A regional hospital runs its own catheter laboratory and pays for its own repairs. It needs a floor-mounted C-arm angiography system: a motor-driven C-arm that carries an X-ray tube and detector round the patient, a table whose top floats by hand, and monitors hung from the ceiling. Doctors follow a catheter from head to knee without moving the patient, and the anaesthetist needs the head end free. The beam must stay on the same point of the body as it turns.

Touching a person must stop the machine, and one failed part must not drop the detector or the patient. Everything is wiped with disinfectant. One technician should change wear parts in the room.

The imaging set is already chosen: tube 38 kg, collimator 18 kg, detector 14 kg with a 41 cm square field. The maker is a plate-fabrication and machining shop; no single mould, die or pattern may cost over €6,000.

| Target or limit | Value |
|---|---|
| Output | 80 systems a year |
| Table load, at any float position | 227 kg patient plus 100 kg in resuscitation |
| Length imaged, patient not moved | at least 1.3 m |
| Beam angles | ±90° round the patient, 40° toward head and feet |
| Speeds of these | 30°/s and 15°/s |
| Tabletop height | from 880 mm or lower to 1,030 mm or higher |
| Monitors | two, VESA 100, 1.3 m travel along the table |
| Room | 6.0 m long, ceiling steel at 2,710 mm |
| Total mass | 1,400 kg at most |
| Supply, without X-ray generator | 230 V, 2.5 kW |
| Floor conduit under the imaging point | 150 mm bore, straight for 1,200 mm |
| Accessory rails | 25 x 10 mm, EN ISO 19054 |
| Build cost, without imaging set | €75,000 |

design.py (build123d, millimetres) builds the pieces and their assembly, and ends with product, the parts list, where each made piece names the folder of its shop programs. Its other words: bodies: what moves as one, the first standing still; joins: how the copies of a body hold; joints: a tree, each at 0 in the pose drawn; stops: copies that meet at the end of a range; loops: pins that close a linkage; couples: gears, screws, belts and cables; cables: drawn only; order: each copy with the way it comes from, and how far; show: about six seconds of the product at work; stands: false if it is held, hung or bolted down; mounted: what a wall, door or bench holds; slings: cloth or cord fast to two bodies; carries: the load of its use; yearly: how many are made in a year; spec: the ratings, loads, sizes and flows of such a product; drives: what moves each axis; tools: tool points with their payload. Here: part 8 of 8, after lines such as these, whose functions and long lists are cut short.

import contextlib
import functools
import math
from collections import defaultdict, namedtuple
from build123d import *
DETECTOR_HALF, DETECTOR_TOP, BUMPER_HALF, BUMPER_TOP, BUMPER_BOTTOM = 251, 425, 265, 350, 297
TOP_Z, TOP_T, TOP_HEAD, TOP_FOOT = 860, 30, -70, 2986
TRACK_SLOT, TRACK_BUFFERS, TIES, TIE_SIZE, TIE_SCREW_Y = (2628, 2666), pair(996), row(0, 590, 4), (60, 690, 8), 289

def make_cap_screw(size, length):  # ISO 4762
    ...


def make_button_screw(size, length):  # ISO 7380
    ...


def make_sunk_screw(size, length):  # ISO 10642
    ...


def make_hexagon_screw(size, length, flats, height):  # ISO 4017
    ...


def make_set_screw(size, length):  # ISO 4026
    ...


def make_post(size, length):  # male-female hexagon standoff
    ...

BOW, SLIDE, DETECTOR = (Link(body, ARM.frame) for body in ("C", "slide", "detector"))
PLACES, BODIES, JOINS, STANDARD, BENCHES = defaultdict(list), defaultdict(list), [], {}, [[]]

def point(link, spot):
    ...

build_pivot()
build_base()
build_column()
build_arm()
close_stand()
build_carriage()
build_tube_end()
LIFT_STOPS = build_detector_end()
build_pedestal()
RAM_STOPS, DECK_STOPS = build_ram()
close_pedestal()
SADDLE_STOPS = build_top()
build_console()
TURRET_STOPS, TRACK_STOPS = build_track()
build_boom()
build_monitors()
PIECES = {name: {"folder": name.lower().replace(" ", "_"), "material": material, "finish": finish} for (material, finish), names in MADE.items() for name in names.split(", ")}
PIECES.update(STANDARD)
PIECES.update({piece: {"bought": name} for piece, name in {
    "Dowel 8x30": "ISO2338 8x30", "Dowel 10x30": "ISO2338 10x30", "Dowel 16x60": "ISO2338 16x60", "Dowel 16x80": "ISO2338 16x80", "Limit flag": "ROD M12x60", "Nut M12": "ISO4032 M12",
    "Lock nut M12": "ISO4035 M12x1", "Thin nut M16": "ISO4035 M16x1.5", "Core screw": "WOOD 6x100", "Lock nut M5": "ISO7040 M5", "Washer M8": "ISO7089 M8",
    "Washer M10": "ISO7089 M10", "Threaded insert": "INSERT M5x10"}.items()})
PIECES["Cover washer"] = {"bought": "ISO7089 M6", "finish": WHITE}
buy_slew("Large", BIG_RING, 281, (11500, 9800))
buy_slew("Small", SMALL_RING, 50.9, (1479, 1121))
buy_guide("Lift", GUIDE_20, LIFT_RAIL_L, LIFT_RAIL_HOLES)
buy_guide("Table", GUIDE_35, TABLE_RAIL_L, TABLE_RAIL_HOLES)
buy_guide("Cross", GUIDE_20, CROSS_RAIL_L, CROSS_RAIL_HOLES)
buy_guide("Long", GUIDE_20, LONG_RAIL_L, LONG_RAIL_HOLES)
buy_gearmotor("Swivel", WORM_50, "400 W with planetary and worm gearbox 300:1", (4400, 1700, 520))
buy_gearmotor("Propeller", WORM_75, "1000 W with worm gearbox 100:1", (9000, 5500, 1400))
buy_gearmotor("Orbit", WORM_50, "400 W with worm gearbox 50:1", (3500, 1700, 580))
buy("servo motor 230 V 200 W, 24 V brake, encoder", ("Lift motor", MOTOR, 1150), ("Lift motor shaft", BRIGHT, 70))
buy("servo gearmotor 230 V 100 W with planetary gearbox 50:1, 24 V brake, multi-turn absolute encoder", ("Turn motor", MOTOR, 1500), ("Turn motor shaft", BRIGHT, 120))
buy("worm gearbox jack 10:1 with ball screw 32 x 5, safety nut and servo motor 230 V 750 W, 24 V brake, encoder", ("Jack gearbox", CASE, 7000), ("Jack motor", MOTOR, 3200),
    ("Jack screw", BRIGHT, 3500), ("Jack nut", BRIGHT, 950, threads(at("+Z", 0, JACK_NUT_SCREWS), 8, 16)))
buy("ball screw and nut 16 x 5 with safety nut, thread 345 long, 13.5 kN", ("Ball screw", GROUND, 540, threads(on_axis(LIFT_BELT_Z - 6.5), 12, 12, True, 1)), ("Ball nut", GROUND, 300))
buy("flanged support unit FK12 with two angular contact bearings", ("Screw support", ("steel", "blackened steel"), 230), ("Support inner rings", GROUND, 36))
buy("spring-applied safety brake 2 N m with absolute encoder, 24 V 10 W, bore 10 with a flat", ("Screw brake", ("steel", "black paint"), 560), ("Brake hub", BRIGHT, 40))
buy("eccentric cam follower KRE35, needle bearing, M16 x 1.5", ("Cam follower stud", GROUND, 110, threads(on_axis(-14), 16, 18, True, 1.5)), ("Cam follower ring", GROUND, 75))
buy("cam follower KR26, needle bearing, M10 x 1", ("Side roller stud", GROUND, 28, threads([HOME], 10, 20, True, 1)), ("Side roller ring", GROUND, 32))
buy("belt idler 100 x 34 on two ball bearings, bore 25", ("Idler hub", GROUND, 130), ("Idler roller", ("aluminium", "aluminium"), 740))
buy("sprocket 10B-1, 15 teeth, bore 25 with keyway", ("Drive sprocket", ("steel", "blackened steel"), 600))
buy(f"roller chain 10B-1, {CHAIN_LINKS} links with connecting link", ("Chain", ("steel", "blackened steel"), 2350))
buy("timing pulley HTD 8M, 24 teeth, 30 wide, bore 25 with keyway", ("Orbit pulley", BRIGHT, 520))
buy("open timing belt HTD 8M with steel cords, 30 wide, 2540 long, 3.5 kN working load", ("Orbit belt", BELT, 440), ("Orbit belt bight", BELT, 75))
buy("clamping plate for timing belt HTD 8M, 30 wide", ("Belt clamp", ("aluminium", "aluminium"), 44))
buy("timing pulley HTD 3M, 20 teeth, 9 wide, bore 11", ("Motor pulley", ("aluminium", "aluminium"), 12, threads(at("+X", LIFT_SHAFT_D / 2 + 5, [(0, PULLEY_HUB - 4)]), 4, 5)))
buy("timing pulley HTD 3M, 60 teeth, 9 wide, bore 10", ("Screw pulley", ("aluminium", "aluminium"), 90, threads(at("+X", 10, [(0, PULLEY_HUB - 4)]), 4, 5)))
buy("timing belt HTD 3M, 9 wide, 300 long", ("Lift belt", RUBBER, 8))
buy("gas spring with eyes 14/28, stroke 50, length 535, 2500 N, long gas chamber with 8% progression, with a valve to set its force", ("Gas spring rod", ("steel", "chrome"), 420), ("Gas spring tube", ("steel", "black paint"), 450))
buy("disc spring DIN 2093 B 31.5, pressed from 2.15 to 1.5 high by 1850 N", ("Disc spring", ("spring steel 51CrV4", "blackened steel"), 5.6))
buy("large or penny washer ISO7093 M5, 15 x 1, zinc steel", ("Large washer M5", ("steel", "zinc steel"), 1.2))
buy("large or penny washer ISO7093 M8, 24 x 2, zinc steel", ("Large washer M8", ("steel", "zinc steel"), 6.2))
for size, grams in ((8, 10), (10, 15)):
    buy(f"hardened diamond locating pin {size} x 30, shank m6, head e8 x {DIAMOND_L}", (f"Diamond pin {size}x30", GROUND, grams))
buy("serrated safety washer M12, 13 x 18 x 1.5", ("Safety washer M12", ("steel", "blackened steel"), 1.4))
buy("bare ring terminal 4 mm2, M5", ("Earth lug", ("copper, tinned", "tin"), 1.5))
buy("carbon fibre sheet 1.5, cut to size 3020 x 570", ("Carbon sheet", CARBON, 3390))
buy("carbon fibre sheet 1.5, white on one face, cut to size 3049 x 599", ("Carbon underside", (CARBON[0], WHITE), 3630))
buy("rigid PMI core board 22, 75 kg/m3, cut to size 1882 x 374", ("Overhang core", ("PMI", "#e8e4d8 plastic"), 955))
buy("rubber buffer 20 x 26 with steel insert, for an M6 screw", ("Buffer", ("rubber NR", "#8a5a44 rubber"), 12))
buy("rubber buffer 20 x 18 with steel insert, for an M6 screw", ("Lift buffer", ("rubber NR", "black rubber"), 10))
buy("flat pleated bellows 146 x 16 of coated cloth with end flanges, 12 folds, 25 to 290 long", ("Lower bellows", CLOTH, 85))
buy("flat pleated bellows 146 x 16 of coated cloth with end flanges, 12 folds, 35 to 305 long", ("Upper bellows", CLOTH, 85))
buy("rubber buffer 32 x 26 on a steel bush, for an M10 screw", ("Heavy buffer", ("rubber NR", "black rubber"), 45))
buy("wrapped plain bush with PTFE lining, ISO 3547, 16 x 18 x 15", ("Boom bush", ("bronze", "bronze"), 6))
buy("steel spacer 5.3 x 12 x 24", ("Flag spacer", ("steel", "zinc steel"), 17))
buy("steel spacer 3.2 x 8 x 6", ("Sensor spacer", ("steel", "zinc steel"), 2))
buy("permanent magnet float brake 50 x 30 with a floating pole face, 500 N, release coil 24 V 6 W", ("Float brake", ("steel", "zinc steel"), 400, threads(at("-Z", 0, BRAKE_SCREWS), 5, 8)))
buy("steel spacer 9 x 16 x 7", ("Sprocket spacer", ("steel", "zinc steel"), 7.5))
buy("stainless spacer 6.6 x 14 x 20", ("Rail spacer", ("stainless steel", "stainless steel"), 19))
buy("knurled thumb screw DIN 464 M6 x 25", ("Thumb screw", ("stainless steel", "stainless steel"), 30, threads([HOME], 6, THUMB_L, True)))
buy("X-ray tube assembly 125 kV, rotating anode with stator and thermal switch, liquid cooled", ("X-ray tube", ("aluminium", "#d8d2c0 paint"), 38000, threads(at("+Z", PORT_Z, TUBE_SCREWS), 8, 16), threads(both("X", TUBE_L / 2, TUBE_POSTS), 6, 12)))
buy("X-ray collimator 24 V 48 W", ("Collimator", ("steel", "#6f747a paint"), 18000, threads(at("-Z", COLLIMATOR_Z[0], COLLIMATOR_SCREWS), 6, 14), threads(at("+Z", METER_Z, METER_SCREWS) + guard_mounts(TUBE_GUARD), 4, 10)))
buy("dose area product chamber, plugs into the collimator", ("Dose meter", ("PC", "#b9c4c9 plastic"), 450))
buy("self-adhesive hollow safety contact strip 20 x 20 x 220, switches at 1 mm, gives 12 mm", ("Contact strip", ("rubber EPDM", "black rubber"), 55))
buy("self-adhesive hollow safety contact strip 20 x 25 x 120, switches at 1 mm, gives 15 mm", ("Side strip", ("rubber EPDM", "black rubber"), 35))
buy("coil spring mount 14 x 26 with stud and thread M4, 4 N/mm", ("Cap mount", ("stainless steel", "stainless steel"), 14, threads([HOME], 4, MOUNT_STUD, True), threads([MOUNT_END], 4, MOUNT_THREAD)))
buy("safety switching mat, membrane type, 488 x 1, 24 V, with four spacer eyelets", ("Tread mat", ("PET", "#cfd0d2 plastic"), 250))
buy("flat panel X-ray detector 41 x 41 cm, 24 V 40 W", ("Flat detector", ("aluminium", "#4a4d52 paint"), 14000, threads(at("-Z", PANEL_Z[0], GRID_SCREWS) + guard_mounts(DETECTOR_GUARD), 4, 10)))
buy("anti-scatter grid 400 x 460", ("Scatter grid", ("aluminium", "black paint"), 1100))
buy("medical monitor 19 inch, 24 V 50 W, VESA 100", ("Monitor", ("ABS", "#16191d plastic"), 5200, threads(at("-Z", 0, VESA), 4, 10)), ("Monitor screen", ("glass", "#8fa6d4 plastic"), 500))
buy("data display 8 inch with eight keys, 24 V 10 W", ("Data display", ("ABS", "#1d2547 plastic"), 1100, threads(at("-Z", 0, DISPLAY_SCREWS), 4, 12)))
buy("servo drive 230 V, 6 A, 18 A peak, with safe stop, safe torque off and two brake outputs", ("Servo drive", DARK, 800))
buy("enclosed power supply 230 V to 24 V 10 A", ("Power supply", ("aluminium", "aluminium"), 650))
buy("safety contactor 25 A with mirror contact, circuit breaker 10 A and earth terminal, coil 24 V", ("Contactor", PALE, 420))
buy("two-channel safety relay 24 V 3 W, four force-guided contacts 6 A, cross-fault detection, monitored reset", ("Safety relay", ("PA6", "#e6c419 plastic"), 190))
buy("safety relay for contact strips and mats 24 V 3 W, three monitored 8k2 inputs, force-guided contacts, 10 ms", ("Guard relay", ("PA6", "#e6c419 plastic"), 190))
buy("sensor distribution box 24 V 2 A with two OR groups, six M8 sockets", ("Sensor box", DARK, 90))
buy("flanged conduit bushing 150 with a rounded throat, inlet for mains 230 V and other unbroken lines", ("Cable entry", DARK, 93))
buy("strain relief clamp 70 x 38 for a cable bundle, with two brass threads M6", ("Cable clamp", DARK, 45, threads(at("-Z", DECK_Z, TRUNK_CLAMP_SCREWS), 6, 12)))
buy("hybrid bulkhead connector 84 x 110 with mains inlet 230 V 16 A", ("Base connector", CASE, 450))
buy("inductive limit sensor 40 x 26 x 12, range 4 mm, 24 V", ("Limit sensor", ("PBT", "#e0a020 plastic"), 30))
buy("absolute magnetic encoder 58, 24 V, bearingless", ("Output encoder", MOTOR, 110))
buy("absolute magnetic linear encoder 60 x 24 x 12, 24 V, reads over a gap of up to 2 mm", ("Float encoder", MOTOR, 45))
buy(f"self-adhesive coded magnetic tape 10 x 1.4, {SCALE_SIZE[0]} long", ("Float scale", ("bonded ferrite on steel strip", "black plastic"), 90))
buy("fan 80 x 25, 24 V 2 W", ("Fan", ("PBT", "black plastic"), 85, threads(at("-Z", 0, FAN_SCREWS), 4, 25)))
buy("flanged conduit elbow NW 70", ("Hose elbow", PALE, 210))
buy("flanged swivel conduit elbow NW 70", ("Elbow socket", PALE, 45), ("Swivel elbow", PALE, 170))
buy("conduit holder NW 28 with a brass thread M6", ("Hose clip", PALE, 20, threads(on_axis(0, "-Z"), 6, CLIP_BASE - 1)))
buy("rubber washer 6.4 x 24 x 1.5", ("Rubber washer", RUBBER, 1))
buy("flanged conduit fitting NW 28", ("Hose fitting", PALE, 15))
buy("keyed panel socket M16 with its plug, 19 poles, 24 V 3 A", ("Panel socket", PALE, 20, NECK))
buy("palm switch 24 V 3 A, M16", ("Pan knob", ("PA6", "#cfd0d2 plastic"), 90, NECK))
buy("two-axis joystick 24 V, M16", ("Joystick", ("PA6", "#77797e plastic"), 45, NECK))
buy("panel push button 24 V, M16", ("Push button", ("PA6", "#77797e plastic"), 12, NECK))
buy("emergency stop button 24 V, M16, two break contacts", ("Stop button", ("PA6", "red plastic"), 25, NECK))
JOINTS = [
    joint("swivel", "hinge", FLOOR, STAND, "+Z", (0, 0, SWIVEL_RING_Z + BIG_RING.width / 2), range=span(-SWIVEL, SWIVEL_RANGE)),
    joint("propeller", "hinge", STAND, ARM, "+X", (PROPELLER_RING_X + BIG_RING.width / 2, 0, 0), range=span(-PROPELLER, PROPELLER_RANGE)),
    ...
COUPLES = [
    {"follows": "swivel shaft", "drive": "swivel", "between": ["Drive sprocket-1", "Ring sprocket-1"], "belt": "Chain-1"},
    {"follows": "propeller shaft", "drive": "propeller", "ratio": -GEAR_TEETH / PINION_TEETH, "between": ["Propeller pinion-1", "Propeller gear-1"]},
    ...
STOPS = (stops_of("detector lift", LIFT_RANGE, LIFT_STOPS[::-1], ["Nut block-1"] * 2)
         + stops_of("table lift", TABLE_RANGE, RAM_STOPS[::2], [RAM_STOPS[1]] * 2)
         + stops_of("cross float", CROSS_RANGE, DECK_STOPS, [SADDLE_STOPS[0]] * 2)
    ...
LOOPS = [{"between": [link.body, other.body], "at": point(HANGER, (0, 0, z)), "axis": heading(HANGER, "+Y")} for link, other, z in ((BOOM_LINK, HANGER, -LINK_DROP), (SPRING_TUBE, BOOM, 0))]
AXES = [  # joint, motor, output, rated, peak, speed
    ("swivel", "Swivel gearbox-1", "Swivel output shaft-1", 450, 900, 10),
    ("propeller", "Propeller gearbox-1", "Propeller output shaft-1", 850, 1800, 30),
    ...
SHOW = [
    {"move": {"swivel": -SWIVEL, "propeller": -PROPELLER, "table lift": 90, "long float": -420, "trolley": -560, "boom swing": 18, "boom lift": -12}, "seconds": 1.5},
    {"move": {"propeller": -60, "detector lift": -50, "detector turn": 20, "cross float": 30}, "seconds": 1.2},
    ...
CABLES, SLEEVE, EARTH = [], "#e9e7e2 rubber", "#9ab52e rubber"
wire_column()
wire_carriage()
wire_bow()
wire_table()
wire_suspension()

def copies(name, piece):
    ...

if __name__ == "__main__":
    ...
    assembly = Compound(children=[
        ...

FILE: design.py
        *copies("Button screw M4x12", make_button_screw(4, 12)),  # Button screw M4x12
        *copies("Button screw M5x25", make_button_screw(5, 25)),  # Button screw M5x25
        *copies("Button screw M6x12", make_button_screw(6, 12)),  # Button screw M6x12
        *copies("Button screw M6x16", make_button_screw(6, 16)),  # Button screw M6x16
        *copies("Button screw M6x20", make_button_screw(6, 20)),  # Button screw M6x20
        *copies("Button screw M6x25", make_button_screw(6, 25)),  # Button screw M6x25
        *copies("Button screw M6x30", make_button_screw(6, 30)),  # Button screw M6x30
        *copies("Button screw M8x30", make_button_screw(8, 30)),  # Button screw M8x30
        *copies("Cap screw M3x6", make_cap_screw(3, 6)),  # Cap screw M3x6
        *copies("Cap screw M3x16", make_cap_screw(3, 16)),  # Cap screw M3x16
        *copies("Cap screw M3x20", make_cap_screw(3, 20)),  # Cap screw M3x20
        *copies("Cap screw M3x25", make_cap_screw(3, 25)),  # Cap screw M3x25
        *copies("Cap screw M4x12", make_cap_screw(4, 12)),  # Cap screw M4x12
        *copies("Cap screw M4x16", make_cap_screw(4, 16)),  # Cap screw M4x16
        *copies("Cap screw M4x20", make_cap_screw(4, 20)),  # Cap screw M4x20
        *copies("Cap screw M4x30", make_cap_screw(4, 30)),  # Cap screw M4x30
        *copies("Cap screw M5x10", make_cap_screw(5, 10)),  # Cap screw M5x10
        *copies("Cap screw M5x12", make_cap_screw(5, 12)),  # Cap screw M5x12
        *copies("Cap screw M5x16", make_cap_screw(5, 16)),  # Cap screw M5x16
        *copies("Cap screw M5x20", make_cap_screw(5, 20)),  # Cap screw M5x20
        *copies("Cap screw M5x25", make_cap_screw(5, 25)),  # Cap screw M5x25
        *copies("Cap screw M5x30", make_cap_screw(5, 30)),  # Cap screw M5x30
        *copies("Cap screw M6x16", make_cap_screw(6, 16)),  # Cap screw M6x16
        *copies("Cap screw M6x20", make_cap_screw(6, 20)),  # Cap screw M6x20
        *copies("Cap screw M6x25", make_cap_screw(6, 25)),  # Cap screw M6x25
        *copies("Cap screw M6x30", make_cap_screw(6, 30)),  # Cap screw M6x30
        *copies("Cap screw M6x35", make_cap_screw(6, 35)),  # Cap screw M6x35
        *copies("Cap screw M8x16", make_cap_screw(8, 16)),  # Cap screw M8x16
        *copies("Cap screw M8x25", make_cap_screw(8, 25)),  # Cap screw M8x25
        *copies("Cap screw M8x30", make_cap_screw(8, 30)),  # Cap screw M8x30
        *copies("Cap screw M8x35", make_cap_screw(8, 35)),  # Cap screw M8x35
        *copies("Cap screw M8x40", make_cap_screw(8, 40)),  # Cap screw M8x40
        *copies("Cap screw M8x45", make_cap_screw(8, 45)),  # Cap screw M8x45
        *copies("Hexagon screw M8x60", make_hexagon_screw(8, 60, 13, 5.3)),  # Hexagon screw M8x60
        *copies("Cap screw M10x25", make_cap_screw(10, 25)),  # Cap screw M10x25
        *copies("Cap screw M10x30", make_cap_screw(10, 30)),  # Cap screw M10x30
        *copies("Cap screw M10x35", make_cap_screw(10, 35)),  # Cap screw M10x35
        *copies("Cap screw M10x40", make_cap_screw(10, 40)),  # Cap screw M10x40
        *copies("Cap screw M10x50", make_cap_screw(10, 50)),  # Cap screw M10x50
        *copies("Cap screw M12x35", make_cap_screw(12, 35)),  # Cap screw M12x35
        *copies("Cap screw M12x45", make_cap_screw(12, 45)),  # Cap screw M12x45
        *copies("Cap screw M12x50", make_cap_screw(12, 50)),  # Cap screw M12x50
        *copies("Cap screw M12x80", make_cap_screw(12, 80)),  # Cap screw M12x80
        *copies("Countersunk screw M4x12", make_sunk_screw(4, 12)),  # Countersunk screw M4x12
        *copies("Countersunk screw M4x16", make_sunk_screw(4, 16)),  # Countersunk screw M4x16
        *copies("Countersunk screw M6x25", make_sunk_screw(6, 25)),  # Countersunk screw M6x25
        *copies("Countersunk screw M6x40", make_sunk_screw(6, 40)),  # Countersunk screw M6x40
        *copies("Countersunk screw M8x20", make_sunk_screw(8, 20)),  # Countersunk screw M8x20
        *copies("Countersunk screw M8x25", make_sunk_screw(8, 25)),  # Countersunk screw M8x25
        *copies("Countersunk screw M8x30", make_sunk_screw(8, 30)),  # Countersunk screw M8x30
        *copies("Set screw M4x6", make_set_screw(4, 6)),  # Set screw M4x6
        *copies("Set screw M6x12", make_set_screw(6, 12)),  # Set screw M6x12
        *copies("Standoff M3x10", make_post(3, 10)),  # Standoff M3x10
        *copies("Standoff M3x25", make_post(3, 25)),  # Standoff M3x25
        *copies("Standoff M6x15", make_post(6, 15)),  # Standoff M6x15
        *copies("Standoff M6x20", make_post(6, 20)),  # Standoff M6x20
        *copies("Standoff M6x25", make_post(6, 25)),  # Standoff M6x25
        *copies("Standoff M6x40", make_post(6, 40)),  # Standoff M6x40
        *copies("Standoff M6x50", make_post(6, 50)),  # Standoff M6x50
        *copies("Standoff M6x60", make_post(6, 60)),  # Standoff M6x60
        *copies("Standoff M6x70", make_post(6, 70)),  # Standoff M6x70
        *copies("Standoff M6x80", make_post(6, 80)),  # Standoff M6x80
    ])

product = {
    "name": "Floor-mounted C-arm angiography system",
    "yearly": 80,
    "pieces": PIECES,
    "bodies": dict(BODIES),
    "joins": JOINS,  # welds are MAG fillets, and TIG on the monitor frame
    "joints": JOINTS,
    "stops": STOPS,
    "loops": LOOPS,
    "couples": COUPLES,
    "slings": [[f"{end} bellows-1", BOW.body, SLIDE.body] for end in ("Lower", "Upper")],
    "drives": [{"joint": name, "by": [fixed, moving], "rated": rated, "peak": peak, "speed": speed, "brake": True} for name, fixed, moving, rated, peak, speed in AXES],
    "tools": [{"on": "Detector cap-1", "at": point(DETECTOR, (0, 0, BUMPER_BOTTOM)), "payload_kg": 0},
              {"on": "Tabletop skin-1", "at": [900, 0, TOP_Z], "payload_kg": 227}],
    # Rails, all from the cabinets: unbroken through the pivot's cable entry, through the table's connector, or through the ceiling hose.
    #   The cables and hoses that hang in the conduit under the pivot are torsion grades, for 180 degrees a metre each way.
    #   230 V 10 A, gantry: cable 10 (3 x 2.5), breaker. From the breaker a cable 6 to the power supply, and through the
    #     contactor cables 6 to the five drives in a chain.
    #   230 V 10 A, table: table connector, cable 10, breaker and contactor, cable 6, table drive.
    #   24 V 10 A: power supply, cable 6 (1.5 mm2), column board (fuse 8 A, plugs 12 A). Five drives' logic and brakes take 3.5 A and the screw
    #     brake 0.4 A (cables 6), relays and contactor coil 0.5 A, sensors and fan 0.4 A (fuse 2 A): 4.8 A in all.
    #   24 V 10 A: table connector, cable 5, table board (the same board). Its drive takes 0.7 A, relay and contactor coil 0.3 A, sensors 0.1 A,
    #     float brakes 1.5 A (fuse 2.5 A): 2.6 A in all.
    #   24 V 2 A each, with their data: collimator and detector (cables 10), console (cable 6, then hose 18). 24 V 5 A: monitors and display (hose 28).
    #   125 kV 1 A in pulses: two screened cables 14, each in one length from the generator's IEC 60526 socket to the tube's; two coolant hoses 12 likewise.
    #   400 V 8 A at run-up, from the generator's anode starter: a screened cable 8 to the stator's terminals in the tube's anode end. Two more
    #     of its cores take the housing's thermal switch to the generator's exposure interlock.
    # Earth: each mains cable's third core ends beside the breaker; wires 4 go on to lugs on column and carriage, and on pedestal and ram.
    #   The tube has a wire of its own from the generator, and each motor a core of its hybrid cable.
    # Motors: swivel 400 W, propeller 1000 W, orbit 400 W, detector lift 200 W, detector turn 100 W, table lift 750 W. Each has a drive of
    #   its own (6 A, 18 A peak) and one hybrid cable 8 for its phases, 24 V brake and encoder.
    # Output encoders of swivel, propeller and orbit: a cable 5 each to the same drive.
    # Screw brake and its encoder: a cable 6 to the lift drive, which lets it close at rest, on a stop, and when screw and motor differ by 0.5 mm.
    # Limit sensors: a cable 4 each to inputs 1 to 6 of the column board, and 1 and 8 of the table board. Those of detector lift and turn, and
    #   the fan, hang on the sensor box, which gives each pair's signal by a cable 6 to inputs 7 and 8 of the column board.
    # Stop: the buttons on console (hose 18, cable 5) and far apron (cable 5) lie in series in both channels of the table's safety relay. One of
    #   its contacts feeds the contactor (cable 4), one the board's stop port (cable 5) for safe stop and float brakes, and two, by a cable 6 through
    #   the floor, the channels of the column's safety relay, which does the same for the gantry. All brakes close. Each relay watches its
    #   contactor's mirror contact, and stays off until the console's first push button resets it.
    # Guards: the strips of each cap and the tread mat have a cable 4 each to the guard relay, whose contacts (cable 5) lie in the safe stop line of
    #   the gantry's drives and, by two cores of the cable 6 through the floor, of the table's. While the second push button is held, the axes back off slowly.
    #   Each drive is also set to stop on a sudden change in its motor's current, for the C and the tabletop, which have no strips.
    # Float brakes: the pan knob (hose 18, cable 4) closes the table board's knob port; its brakes port feeds both rows by a cable 4,
    #   whose return goes by another cable 4 through the table drive's second brake output.
    # Float encoder: a cable 4 to the table drive. Unless the stand is swung aside, the controller lets the float brakes close by that output, so that the
    #   top stops 30 short of the gantry's hub; while the top is further out, it keeps the stand aside.
    "cables": CABLES,
    "order": BENCHES[0],
    "show": SHOW,
    "carries": [{"on": ["Tabletop skin-1"], "newtons": 3210}],  # a patient of 227 kg, and 100 kg for resuscitation
    "stands": False,
    "mounted": ["Floor plate-1", "Table plate-1"] + [f"Ceiling tie-{k + 1}" for k in range(len(TIES))],  # by the building's M12 anchors
    "spec": {"grams": 1225000,
             "volts": 230, "watts": 2500, "mates": [["Crossbar-1", "VESA 100"]]},
}
